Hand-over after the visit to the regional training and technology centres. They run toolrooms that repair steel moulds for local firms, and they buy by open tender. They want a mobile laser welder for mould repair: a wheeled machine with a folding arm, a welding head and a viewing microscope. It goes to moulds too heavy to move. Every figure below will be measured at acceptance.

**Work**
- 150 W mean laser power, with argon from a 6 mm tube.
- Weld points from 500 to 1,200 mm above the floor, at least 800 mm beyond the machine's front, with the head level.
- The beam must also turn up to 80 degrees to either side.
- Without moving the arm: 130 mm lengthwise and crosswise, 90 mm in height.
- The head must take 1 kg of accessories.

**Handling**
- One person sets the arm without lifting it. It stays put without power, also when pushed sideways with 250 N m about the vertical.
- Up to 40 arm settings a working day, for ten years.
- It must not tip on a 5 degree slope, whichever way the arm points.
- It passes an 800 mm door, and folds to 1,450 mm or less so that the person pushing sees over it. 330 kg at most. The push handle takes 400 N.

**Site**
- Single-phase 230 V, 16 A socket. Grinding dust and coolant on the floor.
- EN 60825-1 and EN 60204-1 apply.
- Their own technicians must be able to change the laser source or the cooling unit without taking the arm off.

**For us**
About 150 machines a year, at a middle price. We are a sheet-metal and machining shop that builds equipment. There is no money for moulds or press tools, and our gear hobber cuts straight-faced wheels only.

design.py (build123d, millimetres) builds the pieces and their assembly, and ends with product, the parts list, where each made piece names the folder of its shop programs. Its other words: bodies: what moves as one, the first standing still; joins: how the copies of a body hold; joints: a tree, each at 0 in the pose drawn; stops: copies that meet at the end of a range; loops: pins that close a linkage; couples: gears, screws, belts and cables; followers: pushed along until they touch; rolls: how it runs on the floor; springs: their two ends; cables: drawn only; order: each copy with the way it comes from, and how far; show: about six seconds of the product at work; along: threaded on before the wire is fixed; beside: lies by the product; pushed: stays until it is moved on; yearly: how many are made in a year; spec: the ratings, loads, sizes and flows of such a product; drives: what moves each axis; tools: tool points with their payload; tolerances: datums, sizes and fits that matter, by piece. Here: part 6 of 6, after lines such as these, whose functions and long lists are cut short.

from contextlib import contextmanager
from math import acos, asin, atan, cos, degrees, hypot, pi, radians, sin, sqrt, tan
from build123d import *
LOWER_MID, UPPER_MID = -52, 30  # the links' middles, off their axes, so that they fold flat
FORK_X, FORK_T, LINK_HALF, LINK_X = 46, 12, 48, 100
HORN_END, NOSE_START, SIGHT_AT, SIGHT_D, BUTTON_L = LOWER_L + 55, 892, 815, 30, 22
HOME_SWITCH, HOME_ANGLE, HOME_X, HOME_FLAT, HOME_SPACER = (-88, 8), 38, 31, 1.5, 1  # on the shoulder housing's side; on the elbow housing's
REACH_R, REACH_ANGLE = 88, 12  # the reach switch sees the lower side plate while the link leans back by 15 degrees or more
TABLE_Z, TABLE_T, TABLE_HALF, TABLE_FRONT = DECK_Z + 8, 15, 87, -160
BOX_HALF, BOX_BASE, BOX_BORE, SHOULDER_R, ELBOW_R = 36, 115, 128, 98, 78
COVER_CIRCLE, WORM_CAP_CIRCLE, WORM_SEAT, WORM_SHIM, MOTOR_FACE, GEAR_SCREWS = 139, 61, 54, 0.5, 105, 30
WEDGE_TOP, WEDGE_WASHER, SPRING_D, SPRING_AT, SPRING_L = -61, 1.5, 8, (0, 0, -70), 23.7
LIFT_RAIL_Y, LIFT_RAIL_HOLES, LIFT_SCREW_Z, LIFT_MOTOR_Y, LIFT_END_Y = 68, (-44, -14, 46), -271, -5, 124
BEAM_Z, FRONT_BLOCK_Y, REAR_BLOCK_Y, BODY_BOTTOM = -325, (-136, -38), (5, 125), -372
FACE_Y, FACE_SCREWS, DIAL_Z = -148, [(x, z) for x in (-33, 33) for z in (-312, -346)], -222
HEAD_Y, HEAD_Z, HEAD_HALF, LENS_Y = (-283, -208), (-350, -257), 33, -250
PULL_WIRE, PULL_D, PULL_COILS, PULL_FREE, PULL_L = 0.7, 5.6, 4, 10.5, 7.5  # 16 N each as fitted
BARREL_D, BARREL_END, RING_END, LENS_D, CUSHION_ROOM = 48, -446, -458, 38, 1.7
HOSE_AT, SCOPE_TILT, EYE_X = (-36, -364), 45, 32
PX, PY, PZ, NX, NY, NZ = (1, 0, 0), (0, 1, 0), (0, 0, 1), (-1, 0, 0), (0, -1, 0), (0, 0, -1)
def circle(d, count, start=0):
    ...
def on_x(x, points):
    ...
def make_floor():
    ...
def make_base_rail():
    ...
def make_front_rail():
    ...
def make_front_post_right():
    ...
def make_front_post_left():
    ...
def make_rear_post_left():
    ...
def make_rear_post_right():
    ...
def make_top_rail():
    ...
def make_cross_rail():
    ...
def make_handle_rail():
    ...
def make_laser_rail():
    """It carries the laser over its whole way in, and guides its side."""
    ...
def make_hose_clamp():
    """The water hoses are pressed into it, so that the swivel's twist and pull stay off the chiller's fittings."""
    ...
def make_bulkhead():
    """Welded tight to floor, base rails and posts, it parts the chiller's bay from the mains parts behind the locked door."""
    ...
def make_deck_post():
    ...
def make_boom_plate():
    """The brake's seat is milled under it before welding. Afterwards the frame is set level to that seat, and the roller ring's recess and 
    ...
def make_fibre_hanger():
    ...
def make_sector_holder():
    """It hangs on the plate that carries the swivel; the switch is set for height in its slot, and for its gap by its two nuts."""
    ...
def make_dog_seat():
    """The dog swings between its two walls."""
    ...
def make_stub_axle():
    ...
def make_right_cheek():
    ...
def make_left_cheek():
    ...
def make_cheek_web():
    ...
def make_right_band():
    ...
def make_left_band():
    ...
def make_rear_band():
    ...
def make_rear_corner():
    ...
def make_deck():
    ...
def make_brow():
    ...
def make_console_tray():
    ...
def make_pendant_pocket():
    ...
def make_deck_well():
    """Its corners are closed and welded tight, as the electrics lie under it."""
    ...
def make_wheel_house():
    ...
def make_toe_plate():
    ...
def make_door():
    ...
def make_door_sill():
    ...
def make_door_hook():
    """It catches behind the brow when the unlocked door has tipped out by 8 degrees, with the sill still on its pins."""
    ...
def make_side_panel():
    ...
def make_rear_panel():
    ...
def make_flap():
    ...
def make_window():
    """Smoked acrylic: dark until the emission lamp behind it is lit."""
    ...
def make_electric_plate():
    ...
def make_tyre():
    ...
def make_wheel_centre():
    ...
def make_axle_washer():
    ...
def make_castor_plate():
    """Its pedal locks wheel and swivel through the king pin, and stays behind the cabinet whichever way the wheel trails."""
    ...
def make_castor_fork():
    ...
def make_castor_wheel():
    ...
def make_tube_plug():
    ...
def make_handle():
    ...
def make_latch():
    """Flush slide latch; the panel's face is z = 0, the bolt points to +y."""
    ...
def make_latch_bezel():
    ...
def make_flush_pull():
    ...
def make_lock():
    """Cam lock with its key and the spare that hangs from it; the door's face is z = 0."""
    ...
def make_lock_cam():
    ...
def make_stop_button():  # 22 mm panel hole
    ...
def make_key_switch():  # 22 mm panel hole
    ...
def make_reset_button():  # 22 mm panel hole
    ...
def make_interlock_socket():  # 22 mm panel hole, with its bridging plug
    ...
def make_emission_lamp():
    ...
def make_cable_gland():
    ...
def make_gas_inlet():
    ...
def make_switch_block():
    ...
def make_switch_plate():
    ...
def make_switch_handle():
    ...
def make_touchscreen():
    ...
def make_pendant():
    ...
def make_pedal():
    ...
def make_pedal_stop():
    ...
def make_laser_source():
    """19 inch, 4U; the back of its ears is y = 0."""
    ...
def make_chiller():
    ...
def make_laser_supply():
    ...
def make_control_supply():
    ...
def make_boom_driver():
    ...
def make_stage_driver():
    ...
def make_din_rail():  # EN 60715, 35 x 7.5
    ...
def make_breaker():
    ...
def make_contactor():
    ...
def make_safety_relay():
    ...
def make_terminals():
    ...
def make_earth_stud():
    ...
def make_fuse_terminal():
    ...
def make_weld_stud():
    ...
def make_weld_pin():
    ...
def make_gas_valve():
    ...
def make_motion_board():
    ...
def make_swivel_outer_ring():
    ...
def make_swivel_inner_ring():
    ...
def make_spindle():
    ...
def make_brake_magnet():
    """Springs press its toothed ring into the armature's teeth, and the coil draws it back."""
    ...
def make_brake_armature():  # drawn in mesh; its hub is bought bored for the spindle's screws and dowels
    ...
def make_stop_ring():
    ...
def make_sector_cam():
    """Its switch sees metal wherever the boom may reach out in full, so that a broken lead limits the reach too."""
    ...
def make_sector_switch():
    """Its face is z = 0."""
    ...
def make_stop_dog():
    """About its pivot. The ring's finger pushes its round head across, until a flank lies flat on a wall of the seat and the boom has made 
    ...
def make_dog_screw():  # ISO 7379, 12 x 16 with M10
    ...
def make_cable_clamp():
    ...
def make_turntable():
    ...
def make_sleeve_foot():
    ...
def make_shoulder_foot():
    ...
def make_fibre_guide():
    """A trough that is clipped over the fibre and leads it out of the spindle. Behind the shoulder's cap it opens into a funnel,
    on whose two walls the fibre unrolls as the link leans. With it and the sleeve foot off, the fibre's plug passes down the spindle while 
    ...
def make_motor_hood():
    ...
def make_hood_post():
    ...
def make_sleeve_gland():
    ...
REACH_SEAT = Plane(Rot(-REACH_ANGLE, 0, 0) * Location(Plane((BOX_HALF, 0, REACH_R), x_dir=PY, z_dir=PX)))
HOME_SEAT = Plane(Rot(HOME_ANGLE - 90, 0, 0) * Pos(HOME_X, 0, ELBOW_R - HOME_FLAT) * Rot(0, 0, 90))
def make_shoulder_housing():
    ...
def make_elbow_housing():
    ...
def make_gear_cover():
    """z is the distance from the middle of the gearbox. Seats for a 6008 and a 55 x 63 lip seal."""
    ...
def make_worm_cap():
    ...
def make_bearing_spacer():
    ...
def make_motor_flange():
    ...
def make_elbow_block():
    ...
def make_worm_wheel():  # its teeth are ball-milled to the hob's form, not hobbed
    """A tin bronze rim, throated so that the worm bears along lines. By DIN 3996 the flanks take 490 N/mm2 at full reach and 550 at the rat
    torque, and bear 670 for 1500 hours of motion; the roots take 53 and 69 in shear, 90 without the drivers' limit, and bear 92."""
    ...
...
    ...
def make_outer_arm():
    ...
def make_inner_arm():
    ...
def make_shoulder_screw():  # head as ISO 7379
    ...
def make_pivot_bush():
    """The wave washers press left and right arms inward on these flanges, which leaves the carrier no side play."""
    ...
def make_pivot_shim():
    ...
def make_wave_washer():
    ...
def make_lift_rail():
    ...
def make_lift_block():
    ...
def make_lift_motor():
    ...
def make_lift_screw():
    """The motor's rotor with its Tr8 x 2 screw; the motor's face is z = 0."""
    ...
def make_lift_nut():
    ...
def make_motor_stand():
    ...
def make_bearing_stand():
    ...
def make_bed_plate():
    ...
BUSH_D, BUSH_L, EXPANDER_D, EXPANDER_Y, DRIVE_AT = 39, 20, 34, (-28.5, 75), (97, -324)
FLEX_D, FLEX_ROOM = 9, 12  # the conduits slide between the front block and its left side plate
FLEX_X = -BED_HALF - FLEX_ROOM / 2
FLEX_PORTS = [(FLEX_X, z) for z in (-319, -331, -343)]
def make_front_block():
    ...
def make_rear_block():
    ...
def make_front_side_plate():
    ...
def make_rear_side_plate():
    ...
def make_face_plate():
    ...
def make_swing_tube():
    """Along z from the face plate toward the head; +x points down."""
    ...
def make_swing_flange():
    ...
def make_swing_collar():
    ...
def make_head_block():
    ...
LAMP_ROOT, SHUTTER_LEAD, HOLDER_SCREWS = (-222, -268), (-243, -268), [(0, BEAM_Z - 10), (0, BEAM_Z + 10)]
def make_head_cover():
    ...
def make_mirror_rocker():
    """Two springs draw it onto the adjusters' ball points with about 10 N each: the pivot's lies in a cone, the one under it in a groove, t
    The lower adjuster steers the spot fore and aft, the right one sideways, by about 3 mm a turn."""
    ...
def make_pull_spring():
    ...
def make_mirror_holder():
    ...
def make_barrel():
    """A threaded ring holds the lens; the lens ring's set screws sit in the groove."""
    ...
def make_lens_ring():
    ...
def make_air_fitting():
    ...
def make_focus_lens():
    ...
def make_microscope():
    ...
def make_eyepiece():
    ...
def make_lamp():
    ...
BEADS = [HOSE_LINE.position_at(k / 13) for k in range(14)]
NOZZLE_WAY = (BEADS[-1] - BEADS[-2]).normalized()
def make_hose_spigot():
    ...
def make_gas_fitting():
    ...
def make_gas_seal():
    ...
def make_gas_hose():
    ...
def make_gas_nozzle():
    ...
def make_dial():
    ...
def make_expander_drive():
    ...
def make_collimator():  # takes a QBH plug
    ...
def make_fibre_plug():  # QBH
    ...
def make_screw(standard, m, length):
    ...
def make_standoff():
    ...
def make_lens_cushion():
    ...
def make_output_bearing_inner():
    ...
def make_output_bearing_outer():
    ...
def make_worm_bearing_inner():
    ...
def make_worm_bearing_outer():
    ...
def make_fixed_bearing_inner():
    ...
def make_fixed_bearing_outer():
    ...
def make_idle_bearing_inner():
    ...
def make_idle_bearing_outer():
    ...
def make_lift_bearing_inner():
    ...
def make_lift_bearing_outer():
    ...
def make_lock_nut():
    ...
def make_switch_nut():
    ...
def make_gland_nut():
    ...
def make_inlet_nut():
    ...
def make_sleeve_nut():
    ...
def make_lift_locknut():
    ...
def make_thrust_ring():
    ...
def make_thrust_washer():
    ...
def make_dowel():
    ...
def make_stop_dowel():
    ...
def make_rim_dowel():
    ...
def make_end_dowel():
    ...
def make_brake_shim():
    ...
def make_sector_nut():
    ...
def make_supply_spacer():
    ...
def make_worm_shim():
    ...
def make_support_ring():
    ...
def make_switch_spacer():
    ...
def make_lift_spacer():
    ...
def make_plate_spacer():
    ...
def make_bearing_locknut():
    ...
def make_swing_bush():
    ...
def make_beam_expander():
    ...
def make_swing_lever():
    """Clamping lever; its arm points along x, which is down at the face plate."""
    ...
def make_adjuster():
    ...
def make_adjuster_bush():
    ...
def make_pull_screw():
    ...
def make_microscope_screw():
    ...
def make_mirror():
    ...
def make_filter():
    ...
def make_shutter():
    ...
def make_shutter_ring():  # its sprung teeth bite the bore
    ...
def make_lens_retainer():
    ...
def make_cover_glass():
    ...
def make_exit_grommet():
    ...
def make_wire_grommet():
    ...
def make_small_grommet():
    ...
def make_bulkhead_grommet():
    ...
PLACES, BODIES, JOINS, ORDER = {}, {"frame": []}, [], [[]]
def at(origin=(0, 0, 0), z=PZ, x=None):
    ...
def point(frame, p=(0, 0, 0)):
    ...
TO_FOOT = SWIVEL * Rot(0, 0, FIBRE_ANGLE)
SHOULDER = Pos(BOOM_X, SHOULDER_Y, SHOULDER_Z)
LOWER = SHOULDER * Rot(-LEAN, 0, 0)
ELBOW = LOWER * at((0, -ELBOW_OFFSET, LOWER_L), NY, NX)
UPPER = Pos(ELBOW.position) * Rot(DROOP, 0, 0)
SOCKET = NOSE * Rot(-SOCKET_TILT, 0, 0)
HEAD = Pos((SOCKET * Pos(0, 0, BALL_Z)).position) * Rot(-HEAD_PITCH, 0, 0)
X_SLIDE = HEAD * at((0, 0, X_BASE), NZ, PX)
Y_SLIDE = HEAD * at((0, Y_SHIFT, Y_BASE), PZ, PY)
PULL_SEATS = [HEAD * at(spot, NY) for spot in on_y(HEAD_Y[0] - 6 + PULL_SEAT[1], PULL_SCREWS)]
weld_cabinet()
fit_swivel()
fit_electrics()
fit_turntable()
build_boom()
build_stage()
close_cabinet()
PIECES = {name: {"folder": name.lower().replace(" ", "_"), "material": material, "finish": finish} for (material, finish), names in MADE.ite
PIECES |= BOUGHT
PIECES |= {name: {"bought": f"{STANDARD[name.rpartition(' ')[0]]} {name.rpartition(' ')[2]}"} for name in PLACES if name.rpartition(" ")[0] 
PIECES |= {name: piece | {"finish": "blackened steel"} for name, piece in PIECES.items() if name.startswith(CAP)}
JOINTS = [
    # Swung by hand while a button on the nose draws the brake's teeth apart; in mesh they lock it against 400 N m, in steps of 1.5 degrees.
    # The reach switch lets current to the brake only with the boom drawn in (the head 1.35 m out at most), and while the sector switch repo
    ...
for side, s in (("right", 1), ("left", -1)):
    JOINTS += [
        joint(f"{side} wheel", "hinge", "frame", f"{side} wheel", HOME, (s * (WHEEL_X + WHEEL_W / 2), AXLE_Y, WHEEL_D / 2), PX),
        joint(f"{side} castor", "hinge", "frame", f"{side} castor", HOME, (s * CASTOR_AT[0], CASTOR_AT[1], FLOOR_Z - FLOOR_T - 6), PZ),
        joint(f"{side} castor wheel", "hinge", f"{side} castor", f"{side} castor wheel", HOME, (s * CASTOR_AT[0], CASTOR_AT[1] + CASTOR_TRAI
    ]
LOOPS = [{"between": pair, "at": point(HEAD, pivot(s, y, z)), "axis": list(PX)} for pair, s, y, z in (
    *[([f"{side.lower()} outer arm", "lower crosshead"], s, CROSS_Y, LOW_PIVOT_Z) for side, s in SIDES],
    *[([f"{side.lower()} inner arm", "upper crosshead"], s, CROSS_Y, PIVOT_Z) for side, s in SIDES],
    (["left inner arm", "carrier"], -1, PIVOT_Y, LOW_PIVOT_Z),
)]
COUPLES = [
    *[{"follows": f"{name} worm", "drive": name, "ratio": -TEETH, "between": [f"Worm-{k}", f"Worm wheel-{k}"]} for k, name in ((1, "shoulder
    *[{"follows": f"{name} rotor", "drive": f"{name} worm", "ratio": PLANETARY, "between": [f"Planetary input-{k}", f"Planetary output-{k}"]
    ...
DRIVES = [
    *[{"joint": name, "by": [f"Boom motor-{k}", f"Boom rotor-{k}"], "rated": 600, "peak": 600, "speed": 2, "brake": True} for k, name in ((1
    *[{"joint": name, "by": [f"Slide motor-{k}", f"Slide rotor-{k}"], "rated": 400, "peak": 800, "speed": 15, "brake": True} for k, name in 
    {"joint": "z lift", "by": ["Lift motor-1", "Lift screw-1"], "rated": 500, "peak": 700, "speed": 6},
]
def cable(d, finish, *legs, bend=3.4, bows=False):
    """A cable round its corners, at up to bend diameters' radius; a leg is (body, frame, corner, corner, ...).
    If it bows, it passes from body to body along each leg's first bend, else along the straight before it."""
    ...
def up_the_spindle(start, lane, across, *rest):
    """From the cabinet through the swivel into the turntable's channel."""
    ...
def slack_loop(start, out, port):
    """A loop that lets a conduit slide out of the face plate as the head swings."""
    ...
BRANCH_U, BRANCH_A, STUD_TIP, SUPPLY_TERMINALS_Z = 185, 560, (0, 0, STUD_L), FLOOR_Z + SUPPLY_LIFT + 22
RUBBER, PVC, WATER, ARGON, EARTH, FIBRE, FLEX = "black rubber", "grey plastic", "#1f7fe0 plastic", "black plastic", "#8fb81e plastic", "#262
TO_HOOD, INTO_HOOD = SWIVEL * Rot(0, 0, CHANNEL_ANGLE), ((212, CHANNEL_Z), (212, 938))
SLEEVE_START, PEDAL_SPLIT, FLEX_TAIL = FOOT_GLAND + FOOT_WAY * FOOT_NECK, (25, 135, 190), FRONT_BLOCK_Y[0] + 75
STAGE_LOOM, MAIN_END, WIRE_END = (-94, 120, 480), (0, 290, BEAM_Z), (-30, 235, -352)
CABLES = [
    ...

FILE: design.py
    # Branches of the stage loom, to the home and reach switches and the release buttons
    cable(3, RUBBER, up_the_spindle([STAGE_LOOM, (*STAGE_LOOM[:2], 540)], 120, -14.5)[0], ("turret", TO_HOOD, (18, -14.5, 830)),
          ("turret", TO_FOOT, (0, -13.5, TABLE_Z + 6), (66, -13.5, TABLE_Z + TABLE_T), (66, -13.5, 890)), ("turret", SHOULDER, (BOX_HALF + 3, HOME_SWITCH[0], -85), (BOX_HALF + 5, HOME_SWITCH[0], HOME_SWITCH[1] - 13))),
    cable(3, RUBBER, ("turret", SHOULDER, (BOX_HALF + 5, HOME_SWITCH[0], HOME_SWITCH[1] + 13), *on_x(BOX_HALF + 5, circle(2 * REACH_R + 4, 16)[7:4:-1])), ("turret", SHOULDER * Location(REACH_SEAT), (-25, 0, 5), (-13, 0, 5))),
    cable(3, RUBBER, ("lower link", LOWER, (-80, LOWER_MID, BRANCH_U), (-76, LOWER_MID - 8, 260), (-41, LOWER_MID - 12, 300)), ("lower link", ELBOW, (41, MOTOR_FACE + 9, -55), (41, MOTOR_FACE + 9, -13), (38, ELBOW_R + 4, -13)),
          ("lower link", ELBOW * Location(HOME_SEAT), (22, 0, 5), (13, 0, 5))),
    cable(3, RUBBER, ("upper link", UPPER, (-80, -BRANCH_A, UPPER_MID), (-70, -640, 10), (-63, 40 - SIGHT_AT, 10), (-62, -SIGHT_AT, UPPER_MID), (BUTTON_L - LINK_X, -SIGHT_AT, UPPER_MID))),
    cable(3, RUBBER, ("upper link", UPPER, *[(s * x, -SIGHT_AT, UPPER_MID + z) for s in (-1, 1) for x, z in ((LINK_X - BUTTON_L, 4), (FORK_X + 4, 4), (30, 30))[::-s]])),
    # At the head
    cable(7, RUBBER, ("carrier", HEAD, MAIN_END, (0, REAR_BLOCK_Y[1] + 110, BEAM_Z))),
    *[cable(6, WATER, ("carrier", HEAD, (0, MAIN_END[1], BEAM_Z + s * 7), (0, 255, BEAM_Z + s * 8), (-8, 220, BEAM_Z + s * 26), (-4, 180, BEAM_Z + s * 14)), bend=8) for s in (-1, 1)],
    cable(6, ARGON, ("carrier", HEAD, (-7, MAIN_END[1], BEAM_Z), (-10, 250, BEAM_Z - 5), (HOSE_AT[0], 160, HOSE_AT[1]), (HOSE_AT[0], FRONT_BLOCK_Y[1] + 2, HOSE_AT[1])), bend=8),
    cable(5, RUBBER, ("y slide", HEAD, (-21, 275, -175), (-42, 275, -165), (-25, 240, -135)), ("stage", HEAD, (60, 90, -125), (215, 60, -103), (215, 21, -103)), bend=8),
    *[cable(3, RUBBER, (body, frame, (x, s * 41, z), (x, s * 52, z), (MOTOR_X + 30, s * 52, z), (MOTOR_X + 30, s * 21, z))) for body, frame, s in (("stage", X_SLIDE, -1), ("y slide", Y_SLIDE, 1)) for x, z in SENSORS],
    cable(5, RUBBER, ("carrier", HEAD, WIRE_END, (-60, 150, -356), (-62, 20, -372), (-64, -28, -345), (-62, -25, LIFT_SCREW_Z - 12), (-21, -25, LIFT_SCREW_Z - 12)), bend=6),
    cable(4, RUBBER, ("carrier", HEAD, WIRE_END, (-68, 160, -335), (-68, DRIVE_AT[0] + 15, DRIVE_AT[1])), bend=8),
    cable(3, RUBBER, ("carrier", HEAD, WIRE_END, (-25, 190, -365), (30, 170, -365), (LIFT_SENSORS[0][0], 165, LIFT_LEAD_Z), (LIFT_SENSORS[0][0], LIFT_SENSORS[0][1] + 13, LIFT_LEAD_Z))),
    cable(3, RUBBER, ("carrier", HEAD, *[(x, y + s * 13, LIFT_LEAD_Z) for (x, y), s in zip(LIFT_SENSORS, (-1, 1))])),
    cable(4, RUBBER, ("carrier", HEAD, WIRE_END, (-53, 150, -368), (-53, 20, -368), (-58, -18, -368), (-56, -18, -301), (FLEX_X, -45, -301), (FLEX_X, -124, -301), (FLEX_X, -124, -270), (0, -118, DIAL_Z - 12), (0, FACE_Y, DIAL_Z - 12))),
    cable(4, RUBBER, slack_loop((-58, -18, -352), -92, FLEX_PORTS[0]), bend=6),
    *[cable(4, ARGON, slack_loop((HOSE_AT[0], y, HOSE_AT[1]), -86, port), bend=6) for port, y in zip(FLEX_PORTS[1:], (-12, -4))],
    *[cable(d, finish, ("carrier", HEAD, (FLEX_X, FLEX_TAIL, FLEX_PORTS[0][1]), (FLEX_X, -185, FLEX_PORTS[0][1])), ("head", HEAD, (-48, -210, -285), (-HEAD_HALF - 3, *LAMP_ROOT)), bend=6 * FLEX_D / d) for d, finish in ((FLEX_D, FLEX), (4, RUBBER))],  # a lead in its conduit
    cable(3, RUBBER, ("head", HEAD, (-HEAD_HALF - 3, *LAMP_ROOT), (HEAD_HALF - 8, *LAMP_ROOT))),
    cable(2, RUBBER, ("head", HEAD, (-HEAD_HALF - 3, *LAMP_ROOT), (-42, *SHUTTER_LEAD), (-15.6, *SHUTTER_LEAD))),
    *[cable(FLEX_D, FLEX, ("carrier", HEAD, (x, FLEX_TAIL, z), (x, -200, z)), ("head", HEAD, (-52, y, z - 12), (-37, y, -410), (-36, y, RING_END + 14.5)), bend=7) for (x, z), y in zip(FLEX_PORTS[1:], (LENS_Y - 8, LENS_Y + 8))],
]

if __name__ == "__main__":
    placed = lambda name, piece: [place * piece for place in PLACES[name]]
    assembly = Compound(children=[
        *placed("Floor", make_floor()),  # Floor
        *placed("Base rail", make_base_rail()),  # Base rail
        *placed("Toe plate", make_toe_plate()),  # Toe plate
        *placed("Front rail", make_front_rail()),  # Front rail
        *placed("Weld stud", make_weld_stud()),  # Weld stud
        *placed("Stub axle", make_stub_axle()),  # Stub axle
        *placed("Front post right", make_front_post_right()),  # Front post right
        *placed("Front post left", make_front_post_left()),  # Front post left
        *placed("Rear post right", make_rear_post_right()),  # Rear post right
        *placed("Rear post left", make_rear_post_left()),  # Rear post left
        *placed("Cross rail", make_cross_rail()),  # Cross rail
        *placed("Bulkhead", make_bulkhead()),  # Bulkhead
        *placed("Laser rail", make_laser_rail()),  # Laser rail
        *placed("Top rail", make_top_rail()),  # Top rail
        *placed("Handle rail", make_handle_rail()),  # Handle rail
        *placed("Boom plate", make_boom_plate()),  # Boom plate
        *placed("Deck post", make_deck_post()),  # Deck post
        *placed("Dog seat", make_dog_seat()),  # Dog seat
        *placed("Wheel house", make_wheel_house()),  # Wheel house
        *placed("Cheek web", make_cheek_web()),  # Cheek web
        *placed("Right cheek", make_right_cheek()),  # Right cheek
        *placed("Rear corner", make_rear_corner()),  # Rear corner
        *placed("Right band", make_right_band()),  # Right band
        *placed("Left cheek", make_left_cheek()),  # Left cheek
        *placed("Left band", make_left_band()),  # Left band
        *placed("Rear band", make_rear_band()),  # Rear band
        *placed("Deck", make_deck()),  # Deck
        *placed("Console tray", make_console_tray()),  # Console tray
        *placed("Pendant pocket", make_pendant_pocket()),  # Pendant pocket
        *placed("Deck well", make_deck_well()),  # Deck well
        *placed("Brow", make_brow()),  # Brow
        *placed("Window", make_window()),  # Window
        *placed("Emission lamp", make_emission_lamp()),  # Emission lamp
        *placed("Tube plug", make_tube_plug()),  # Tube plug
        *placed("Wheel centre", make_wheel_centre()),  # Wheel centre
        *placed("Tyre", make_tyre()),  # Tyre
        *placed("Axle washer", make_axle_washer()),  # Axle washer
        *placed("Button screw M8x16", make_screw("ISO7380", 8, 16)),  # Button screw M8x16
        *placed("Castor plate", make_castor_plate()),  # Castor plate
        *placed("Castor fork", make_castor_fork()),  # Castor fork
        *placed("Castor wheel", make_castor_wheel()),  # Castor wheel
        *placed("Button screw M6x10", make_screw("ISO7380", 6, 10)),  # Button screw M6x10
        *placed("Handle", make_handle()),  # Handle
        *placed("Cap screw M8x20", make_screw("ISO4762", 8, 20)),  # Cap screw M8x20
        *placed("Swivel outer ring", make_swivel_outer_ring()),  # Swivel outer ring
        *placed("Swivel inner ring", make_swivel_inner_ring()),  # Swivel inner ring
        *placed("Cap screw M5x25", make_screw("ISO4762", 5, 25)),  # Cap screw M5x25
        *placed("Spindle", make_spindle()),  # Spindle
        *placed("Stop dowel", make_stop_dowel()),  # Stop dowel
        *placed("Dowel", make_dowel()),  # Dowel
        *placed("Brake magnet", make_brake_magnet()),  # Brake magnet
        *placed("Brake armature", make_brake_armature()),  # Brake armature
        *placed("Brake shim", make_brake_shim()),  # Brake shim
        *placed("Stop dog", make_stop_dog()),  # Stop dog
        *placed("Dog screw", make_dog_screw()),  # Dog screw
        *placed("Stop ring", make_stop_ring()),  # Stop ring
        *placed("Sector cam", make_sector_cam()),  # Sector cam
        *placed("Cap screw M5x35", make_screw("ISO4762", 5, 35)),  # Cap screw M5x35
        *placed("Sector holder", make_sector_holder()),  # Sector holder
        *placed("Sector switch", make_sector_switch()),  # Sector switch
        *placed("Sector nut", make_sector_nut()),  # Sector nut
        *placed("Cap screw M5x12", make_screw("ISO4762", 5, 12)),  # Cap screw M5x12
        *placed("Fibre hanger", make_fibre_hanger()),  # Fibre hanger
        *placed("Cap screw M5x10", make_screw("ISO4762", 5, 10)),  # Cap screw M5x10
        *placed("Bulkhead grommet", make_bulkhead_grommet()),  # Bulkhead grommet
        *placed("Supply spacer", make_supply_spacer()),  # Supply spacer
        *placed("Laser supply", make_laser_supply()),  # Laser supply
        *placed("Button screw M4x30", make_screw("ISO7380", 4, 30)),  # Button screw M4x30
        *placed("Chiller", make_chiller()),  # Chiller
        *placed("Hose clamp", make_hose_clamp()),  # Hose clamp
        *placed("Button screw M3x8", make_screw("ISO7380", 3, 8)),  # Button screw M3x8
        *placed("Laser source", make_laser_source()),  # Laser source
        *placed("Button screw M5x10", make_screw("ISO7380", 5, 10)),  # Button screw M5x10
        *placed("Electric plate", make_electric_plate()),  # Electric plate
        *placed("Standoff", make_standoff()),  # Standoff
        *placed("Motion board", make_motion_board()),  # Motion board
        *placed("Button screw M3x6", make_screw("ISO7380", 3, 6)),  # Button screw M3x6
        *placed("Boom driver", make_boom_driver()),  # Boom driver
        *placed("Stage driver", make_stage_driver()),  # Stage driver
        *placed("Gas valve", make_gas_valve()),  # Gas valve
        *placed("Din rail", make_din_rail()),  # Din rail
        *placed("Control supply", make_control_supply()),  # Control supply
        *placed("Button screw M4x6", make_screw("ISO7380", 4, 6)),  # Button screw M4x6
        *placed("Earth stud", make_earth_stud()),  # Earth stud
        *placed("Safety relay", make_safety_relay()),  # Safety relay
        *placed("Contactor", make_contactor()),  # Contactor
        *placed("Breaker", make_breaker()),  # Breaker
        *placed("Terminals", make_terminals()),  # Terminals

        *placed("Fuse terminal", make_fuse_terminal()),  # Fuse terminal
        *placed("Switch block", make_switch_block()),  # Switch block
        *placed("Switch plate", make_switch_plate()),  # Switch plate
        *placed("Button screw M4x12", make_screw("ISO7380", 4, 12)),  # Button screw M4x12
        *placed("Switch handle", make_switch_handle()),  # Switch handle
        *placed("Touchscreen", make_touchscreen()),  # Touchscreen
        *placed("Cable gland", make_cable_gland()),  # Cable gland
        *placed("Gland nut", make_gland_nut()),  # Gland nut
        *placed("Pendant", make_pendant()),  # Pendant
        *placed("Flap", make_flap()),  # Flap
        *placed("Weld pin", make_weld_pin()),  # Weld pin
        *placed("Flush pull", make_flush_pull()),  # Flush pull
        *placed("Turntable", make_turntable()),  # Turntable
        *placed("Cable clamp", make_cable_clamp()),  # Cable clamp
        *placed("Countersunk screw M3x8", make_screw("ISO10642", 3, 8)),  # Countersunk screw M3x8
        *placed("Cap screw M5x45", make_screw("ISO4762", 5, 45)),  # Cap screw M5x45
        *placed("Shoulder housing", make_shoulder_housing()),  # Shoulder housing
        *placed("Output shaft", make_output_shaft()),  # Output shaft
        *placed("Key", make_key()),  # Key
        *placed("Wheel hub", make_wheel_hub()),  # Wheel hub
        *placed("Worm wheel", make_worm_wheel()),  # Worm wheel
        *placed("Countersunk screw M5x16", make_screw("ISO10642", 5, 16)),  # Countersunk screw M5x16
        *placed("Rim dowel", make_rim_dowel()),  # Rim dowel
        *placed("Gear cover", make_gear_cover()),  # Gear cover
        *placed("Output bearing inner", make_output_bearing_inner()),  # Output bearing inner
        *placed("Output bearing outer", make_output_bearing_outer()),  # Output bearing outer
        *placed("Shaft seal", make_shaft_seal()),  # Shaft seal
        *placed("Worm", make_worm()),  # Worm
        *placed("Support ring", make_support_ring()),  # Support ring
        *placed("Worm bearing inner", make_worm_bearing_inner()),  # Worm bearing inner
        *placed("Worm bearing outer", make_worm_bearing_outer()),  # Worm bearing outer
        *placed("Bearing spacer", make_bearing_spacer()),  # Bearing spacer
        *placed("Worm shim", make_worm_shim()),  # Worm shim
        *placed("Worm cap", make_worm_cap()),  # Worm cap
        *placed("Countersunk screw M3x12", make_screw("ISO10642", 3, 12)),  # Countersunk screw M3x12
        *placed("Button screw M6x8", make_screw("ISO7380", 6, 8)),  # Button screw M6x8
        *placed("Motor flange", make_motor_flange()),  # Motor flange
        *placed("Switch spacer", make_switch_spacer()),  # Switch spacer
        *placed("Limit switch", make_limit_switch()),  # Limit switch
        *placed("Countersunk screw M3x16", make_screw("ISO10642", 3, 16)),  # Countersunk screw M3x16
        *placed("Planetary case", make_planetary_case()),  # Planetary case
        *placed("Planetary output", make_planetary_output()),  # Planetary output
        *placed("Planetary input", make_planetary_input()),  # Planetary input
        *placed("Boom motor", make_boom_motor()),  # Boom motor
        *placed("Boom rotor", make_boom_rotor()),  # Boom rotor
        *placed("Cap screw M4x12", make_screw("ISO4762", 4, 12)),  # Cap screw M4x12
        *placed("Shoulder foot", make_shoulder_foot()),  # Shoulder foot
        *placed("Cap screw M10x30", make_screw("ISO4762", 10, 30)),  # Cap screw M10x30
        *placed("Fibre guide", make_fibre_guide()),  # Fibre guide
        *placed("Sleeve foot", make_sleeve_foot()),  # Sleeve foot
        *placed("Hood post", make_hood_post()),  # Hood post
        *placed("Motor hood", make_motor_hood()),  # Motor hood
        *placed("Sleeve gland", make_sleeve_gland()),  # Sleeve gland
        *placed("Sleeve nut", make_sleeve_nut()),  # Sleeve nut
        *placed("Button screw M4x8", make_screw("ISO7380", 4, 8)),  # Button screw M4x8
        *placed("Lower side plate", make_lower_side_plate()),  # Lower side plate
        *placed("Hub", make_hub()),  # Hub
        *placed("Link spacer", make_link_spacer()),  # Link spacer
        *placed("Elbow housing", make_elbow_housing()),  # Elbow housing
        *placed("Elbow block", make_elbow_block()),  # Elbow block
        *placed("Cap screw M8x30", make_screw("ISO4762", 8, 30)),  # Cap screw M8x30
        *placed("Cap screw M8x25", make_screw("ISO4762", 8, 25)),  # Cap screw M8x25
        *placed("Upper side plate", make_upper_side_plate()),  # Upper side plate
        *placed("Nose block", make_nose_block()),  # Nose block
        *placed("Countersunk screw M4x12", make_screw("ISO10642", 4, 12)),  # Countersunk screw M4x12
        *placed("Socket cap", make_socket_cap()),  # Socket cap
        *placed("Cap screw M6x25", make_screw("ISO4762", 6, 25)),  # Cap screw M6x25
        *placed("Elbow drum", make_elbow_drum()),  # Elbow drum
        *placed("Slotted drum", make_slotted_drum()),  # Slotted drum
        *placed("Fibre clamp", make_fibre_clamp()),  # Fibre clamp
        *placed("Right lower cover", make_right_lower_cover()),  # Right lower cover
        *placed("Right upper cover", make_right_upper_cover()),  # Right upper cover
        *placed("Release button", make_release_button()),  # Release button
        *placed("Nose cap", make_nose_cap()),  # Nose cap
        *placed("Left lower cover", make_left_lower_cover()),  # Left lower cover
        *placed("Left upper cover", make_left_upper_cover()),  # Left upper cover
        *placed("Front strip", make_front_strip()),  # Front strip
        *placed("Button screw M4x10", make_screw("ISO7380", 4, 10)),  # Button screw M4x10
        *placed("Back strip", make_back_strip()),  # Back strip
        *placed("Top strip", make_top_strip()),  # Top strip
        *placed("Under strip", make_under_strip()),  # Under strip
        *placed("Exit grommet", make_exit_grommet()),  # Exit grommet
        *placed("Wire grommet", make_wire_grommet()),  # Wire grommet
        *placed("Small grommet", make_small_grommet()),  # Small grommet
        *placed("Joint cap", make_joint_cap()),  # Joint cap
        *placed("Countersunk screw M4x16", make_screw("ISO10642", 4, 16)),  # Countersunk screw M4x16
        *placed("Socket", make_socket()),  # Socket
        *placed("Ball stud", make_ball_stud()),  # Ball stud
        *placed("Ball cup", make_ball_cup()),  # Ball cup
        *placed("Wedge washer", make_wedge_washer()),  # Wedge washer
        *placed("Ball wedge", make_ball_wedge()),  # Ball wedge
        *placed("Wedge spring", make_wedge_spring()),  # Wedge spring
        *placed("Ball knob", make_ball_knob()),  # Ball knob
        *placed("Adapter plate", make_adapter_plate()),  # Adapter plate
        *placed("Cap screw M5x16", make_screw("ISO4762", 5, 16)),  # Cap screw M5x16
        *placed("Slide body", make_slide_body()),  # Slide body
        *placed("End dowel", make_end_dowel()),  # End dowel
        *placed("Slide rail", make_slide_rail()),  # Slide rail
        *placed("Slide block", make_slide_block()),  # Slide block
        *placed("Slide switch", make_slide_switch()),  # Slide switch
        *placed("Carriage", make_carriage()),  # Carriage
        *placed("Cap screw M3x25", make_screw("ISO4762", 3, 25)),  # Cap screw M3x25
        *placed("Ball screw", make_ball_screw()),  # Ball screw
        *placed("Ball nut", make_ball_nut()),  # Ball nut
        *placed("Drive end", make_drive_end()),  # Drive end
        *placed("Fixed bearing inner", make_fixed_bearing_inner()),  # Fixed bearing inner
        *placed("Fixed bearing outer", make_fixed_bearing_outer()),  # Fixed bearing outer
        *placed("Bearing locknut", make_bearing_locknut()),  # Bearing locknut
        *placed("Coupling", make_coupling()),  # Coupling
        *placed("Motor bracket", make_motor_bracket()),  # Motor bracket
        *placed("Slide motor", make_slide_motor()),  # Slide motor
        *placed("Slide rotor", make_slide_rotor()),  # Slide rotor
        *placed("Cap screw M3x60", make_screw("ISO4762", 3, 60)),  # Cap screw M3x60
        *placed("Cap screw M4x25", make_screw("ISO4762", 4, 25)),  # Cap screw M4x25
        *placed("Idle bearing inner", make_idle_bearing_inner()),  # Idle bearing inner
        *placed("Idle bearing outer", make_idle_bearing_outer()),  # Idle bearing outer
        *placed("Idle end", make_idle_end()),  # Idle end
        *placed("Cap screw M4x20", make_screw("ISO4762", 4, 20)),  # Cap screw M4x20
        *placed("Slide strip", make_slide_strip()),  # Slide strip
        *placed("Saddle", make_saddle()),  # Saddle
        *placed("Cap screw M4x16", make_screw("ISO4762", 4, 16)),  # Cap screw M4x16
        *placed("Lift rail", make_lift_rail()),  # Lift rail
        *placed("Lift block", make_lift_block()),  # Lift block
        *placed("Cap screw M3x8", make_screw("ISO4762", 3, 8)),  # Cap screw M3x8
        *placed("Upper crosshead", make_upper_crosshead()),  # Upper crosshead
        *placed("Front yoke", make_front_yoke()),  # Front yoke
        *placed("Bed plate", make_bed_plate()),  # Bed plate
        *placed("Lift spacer", make_lift_spacer()),  # Lift spacer
        *placed("Lift motor", make_lift_motor()),  # Lift motor
        *placed("Lift screw", make_lift_screw()),  # Lift screw
        *placed("Lift nut", make_lift_nut()),  # Lift nut
        *placed("Motor stand", make_motor_stand()),  # Motor stand
        *placed("Button screw M3x12", make_screw("ISO7380", 3, 12)),  # Button screw M3x12
        *placed("Lower crosshead", make_lower_crosshead()),  # Lower crosshead
        *placed("Bearing stand", make_bearing_stand()),  # Bearing stand
        *placed("Lift bearing inner", make_lift_bearing_inner()),  # Lift bearing inner
        *placed("Lift bearing outer", make_lift_bearing_outer()),  # Lift bearing outer
        *placed("Thrust ring", make_thrust_ring()),  # Thrust ring
        *placed("Thrust washer", make_thrust_washer()),  # Thrust washer
        *placed("Lift locknut", make_lift_locknut()),  # Lift locknut
        *placed("Lift knob", make_lift_knob()),  # Lift knob
        *placed("Cap screw M3x20", make_screw("ISO4762", 3, 20)),  # Cap screw M3x20
        *placed("Pivot lug", make_pivot_lug()),  # Pivot lug
        *placed("Cap screw M5x30", make_screw("ISO4762", 5, 30)),  # Cap screw M5x30
        *placed("Front block", make_front_block()),  # Front block
        *placed("Swing bush", make_swing_bush()),  # Swing bush
        *placed("Gas fitting", make_gas_fitting()),  # Gas fitting
        *placed("Gas seal", make_gas_seal()),  # Gas seal
        *placed("Face plate", make_face_plate()),  # Face plate
        *placed("Countersunk screw M5x20", make_screw("ISO10642", 5, 20)),  # Countersunk screw M5x20
        *placed("Dial", make_dial()),  # Dial
        *placed("Cap screw M3x16", make_screw("ISO4762", 3, 16)),  # Cap screw M3x16
        *placed("Head block", make_head_block()),  # Head block
        *placed("Swing tube", make_swing_tube()),  # Swing tube
        *placed("Swing flange", make_swing_flange()),  # Swing flange
        *placed("Countersunk screw M4x20", make_screw("ISO10642", 4, 20)),  # Countersunk screw M4x20
        *placed("Mirror rocker", make_mirror_rocker()),  # Mirror rocker
        *placed("Mirror holder", make_mirror_holder()),  # Mirror holder
        *placed("Countersunk screw M3x10", make_screw("ISO10642", 3, 10)),  # Countersunk screw M3x10
        *placed("Mirror", make_mirror()),  # Mirror
        *placed("Head cover", make_head_cover()),  # Head cover
        *placed("Adjuster bush", make_adjuster_bush()),  # Adjuster bush
        *placed("Pull spring", make_pull_spring()),  # Pull spring
        *placed("Pull screw", make_pull_screw()),  # Pull screw
        *placed("Adjuster", make_adjuster()),  # Adjuster
        *placed("Barrel", make_barrel()),  # Barrel
        *placed("Focus lens", make_focus_lens()),  # Focus lens
        *placed("Lens retainer", make_lens_retainer()),  # Lens retainer
        *placed("Lens cushion", make_lens_cushion()),  # Lens cushion
        *placed("Cover glass", make_cover_glass()),  # Cover glass
        *placed("Lens ring", make_lens_ring()),  # Lens ring
        *placed("Set screw M3x5", make_screw("ISO4026", 3, 5)),  # Set screw M3x5
        *placed("Air fitting", make_air_fitting()),  # Air fitting
        *placed("Set screw M4x10", make_screw("ISO4026", 4, 10)),  # Set screw M4x10
        *placed("Filter", make_filter()),  # Filter
        *placed("Shutter", make_shutter()),  # Shutter
        *placed("Shutter ring", make_shutter_ring()),  # Shutter ring
        *placed("Microscope", make_microscope()),  # Microscope
        *placed("Eyepiece", make_eyepiece()),  # Eyepiece
        *placed("Microscope screw", make_microscope_screw()),  # Microscope screw
        *placed("Lamp", make_lamp()),  # Lamp
        *placed("Swing collar", make_swing_collar()),  # Swing collar
        *placed("Set screw M4x4", make_screw("ISO4026", 4, 4)),  # Set screw M4x4
        *placed("Swing lever", make_swing_lever()),  # Swing lever
        *placed("Rear block", make_rear_block()),  # Rear block
        *placed("Beam expander", make_beam_expander()),  # Beam expander
        *placed("Set screw M5x10", make_screw("ISO4026", 5, 10)),  # Set screw M5x10
        *placed("Collimator", make_collimator()),  # Collimator
        *placed("Plate spacer", make_plate_spacer()),  # Plate spacer
        *placed("Front side plate", make_front_side_plate()),  # Front side plate
        *placed("Rear side plate", make_rear_side_plate()),  # Rear side plate
        *placed("Button screw M3x20", make_screw("ISO7380", 3, 20)),  # Button screw M3x20
        *placed("Expander drive", make_expander_drive()),  # Expander drive
        *placed("Fibre plug", make_fibre_plug()),  # Fibre plug
        *placed("Inner arm", make_inner_arm()),  # Inner arm
        *placed("Pivot bush", make_pivot_bush()),  # Pivot bush
        *placed("Shoulder screw", make_shoulder_screw()),  # Shoulder screw
        *placed("Wave washer", make_wave_washer()),  # Wave washer
        *placed("Pivot shim", make_pivot_shim()),  # Pivot shim
        *placed("Outer arm", make_outer_arm()),  # Outer arm
        *placed("Hose spigot", make_hose_spigot()),  # Hose spigot
        *placed("Gas hose", make_gas_hose()),  # Gas hose
        *placed("Gas nozzle", make_gas_nozzle()),  # Gas nozzle
        *placed("Cap screw M6x16", make_screw("ISO4762", 6, 16)),  # Cap screw M6x16
        *placed("Door", make_door()),  # Door
        *placed("Door sill", make_door_sill()),  # Door sill
        *placed("Door hook", make_door_hook()),  # Door hook
        *placed("Lock", make_lock()),  # Lock
        *placed("Lock nut", make_lock_nut()),  # Lock nut
        *placed("Lock cam", make_lock_cam()),  # Lock cam
        *placed("Side panel", make_side_panel()),  # Side panel
        *placed("Latch", make_latch()),  # Latch
        *placed("Latch bezel", make_latch_bezel()),  # Latch bezel
        *placed("Rear panel", make_rear_panel()),  # Rear panel
        *placed("Stop button", make_stop_button()),  # Stop button
        *placed("Switch nut", make_switch_nut()),  # Switch nut
        *placed("Key switch", make_key_switch()),  # Key switch
        *placed("Reset button", make_reset_button()),  # Reset button
        *placed("Interlock socket", make_interlock_socket()),  # Interlock socket
        *placed("Gas inlet", make_gas_inlet()),  # Gas inlet
        *placed("Inlet nut", make_inlet_nut()),  # Inlet nut
        *placed("Pedal", make_pedal()),  # Pedal
        *placed("Pedal stop", make_pedal_stop()),  # Pedal stop
    ])

product = {
    "name": "Mobile mould repair laser welder",
    "yearly": 150,
    "pieces": PIECES,
    "bodies": BODIES,
    "joins": JOINS,
    "joints": JOINTS,
    "loops": LOOPS,
    "couples": COUPLES,
    "followers": [{"joint": "stop dog", "between": ["Stop dog-1", "Stop ring-1"], "pushed": True}],
    "stops": [
        *[{"joint": "swivel", "at": end, "between": ["Stop ring-1", "Stop dog-1"]} for end in (-180, 180)],
        *[{"joint": "swing", "at": end, "between": ["Swing flange-1", "Swing lever-1"]} for end in (-90, 90)],
    ],
    "drives": DRIVES,
    "tools": [{"on": "Lens ring-1", "at": point(HEAD, (0, LENS_Y, RING_END)), "payload_kg": 1}],  # the head lifts nothing; 1 kg allows for a camera or a wire feeder
    "rolls": {"along": list(NY), "wheels": [["right wheel", "Tyre-1"], ["left wheel", "Tyre-2"], ["right castor wheel", "Castor wheel-1"], ["left castor wheel", "Castor wheel-2"]]},
    "cables": CABLES,
    "springs": [
        {"copy": name, "from": [body, point(seat)], "to": [body, point(seat, (0, 0, length))]}
        for name, body, seat, length in (("Wedge spring-1", "upper link", SOCKET * at(SPRING_AT, PY), SPRING_L), *[(f"Pull spring-{k + 1}", "head", seat, PULL_L) for k, seat in enumerate(PULL_SEATS)])
    ],
    "beside": ["Pedal-1", "Pedal stop-1"],
    "order": ORDER[0],
    # Screwed together on the bench, drilled and reamed for their dowels in one pass, and kept as marked pairs
    "tolerances": {"together": [["Wheel hub", "Worm wheel"], ["Stop ring", "Spindle"]]},
    "show": [
        {"move": {"swivel": 25}, "seconds": 0.7},
        {"move": {"shoulder": 45, "elbow": 42}, "seconds": 1.5},
        {"move": {"ball.turn": -25, "swing": 25, "z lift": -45, "y": -60}, "seconds": 1.2},
        {"move": {"x": 70, "swing": 0}, "seconds": 0.8},
        {"light": True, "seconds": 0.3},
        {"move": {"x": -70, "y": -100}, "seconds": 1.2, "steady": True},
        {"move": {"shoulder": 0, "elbow": 0, "ball.turn": 0, "x": 0, "y": 0, "z lift": 0}, "seconds": 1.5},
        {"move": {"swivel": 0}, "seconds": 0.6},
    ],
    "spec": {
        "grams": 295000, "volts": 230, "watts": 2500,  # with the chiller filled
        "loads": [{"joint": "swivel", "newton_metres": 250}, {"on": "Handle-1", "newtons": 400, "way": list(PY)}],
        "flows": [{"of": "argon", "bar": 1, "in": point(HEAD, (HOSE_AT[0], FACE_Y + 6, HOSE_AT[1])), "out": point(HEAD, BEADS[-1] + NOZZLE_WAY * 45), "bore": 3}],
    },
}
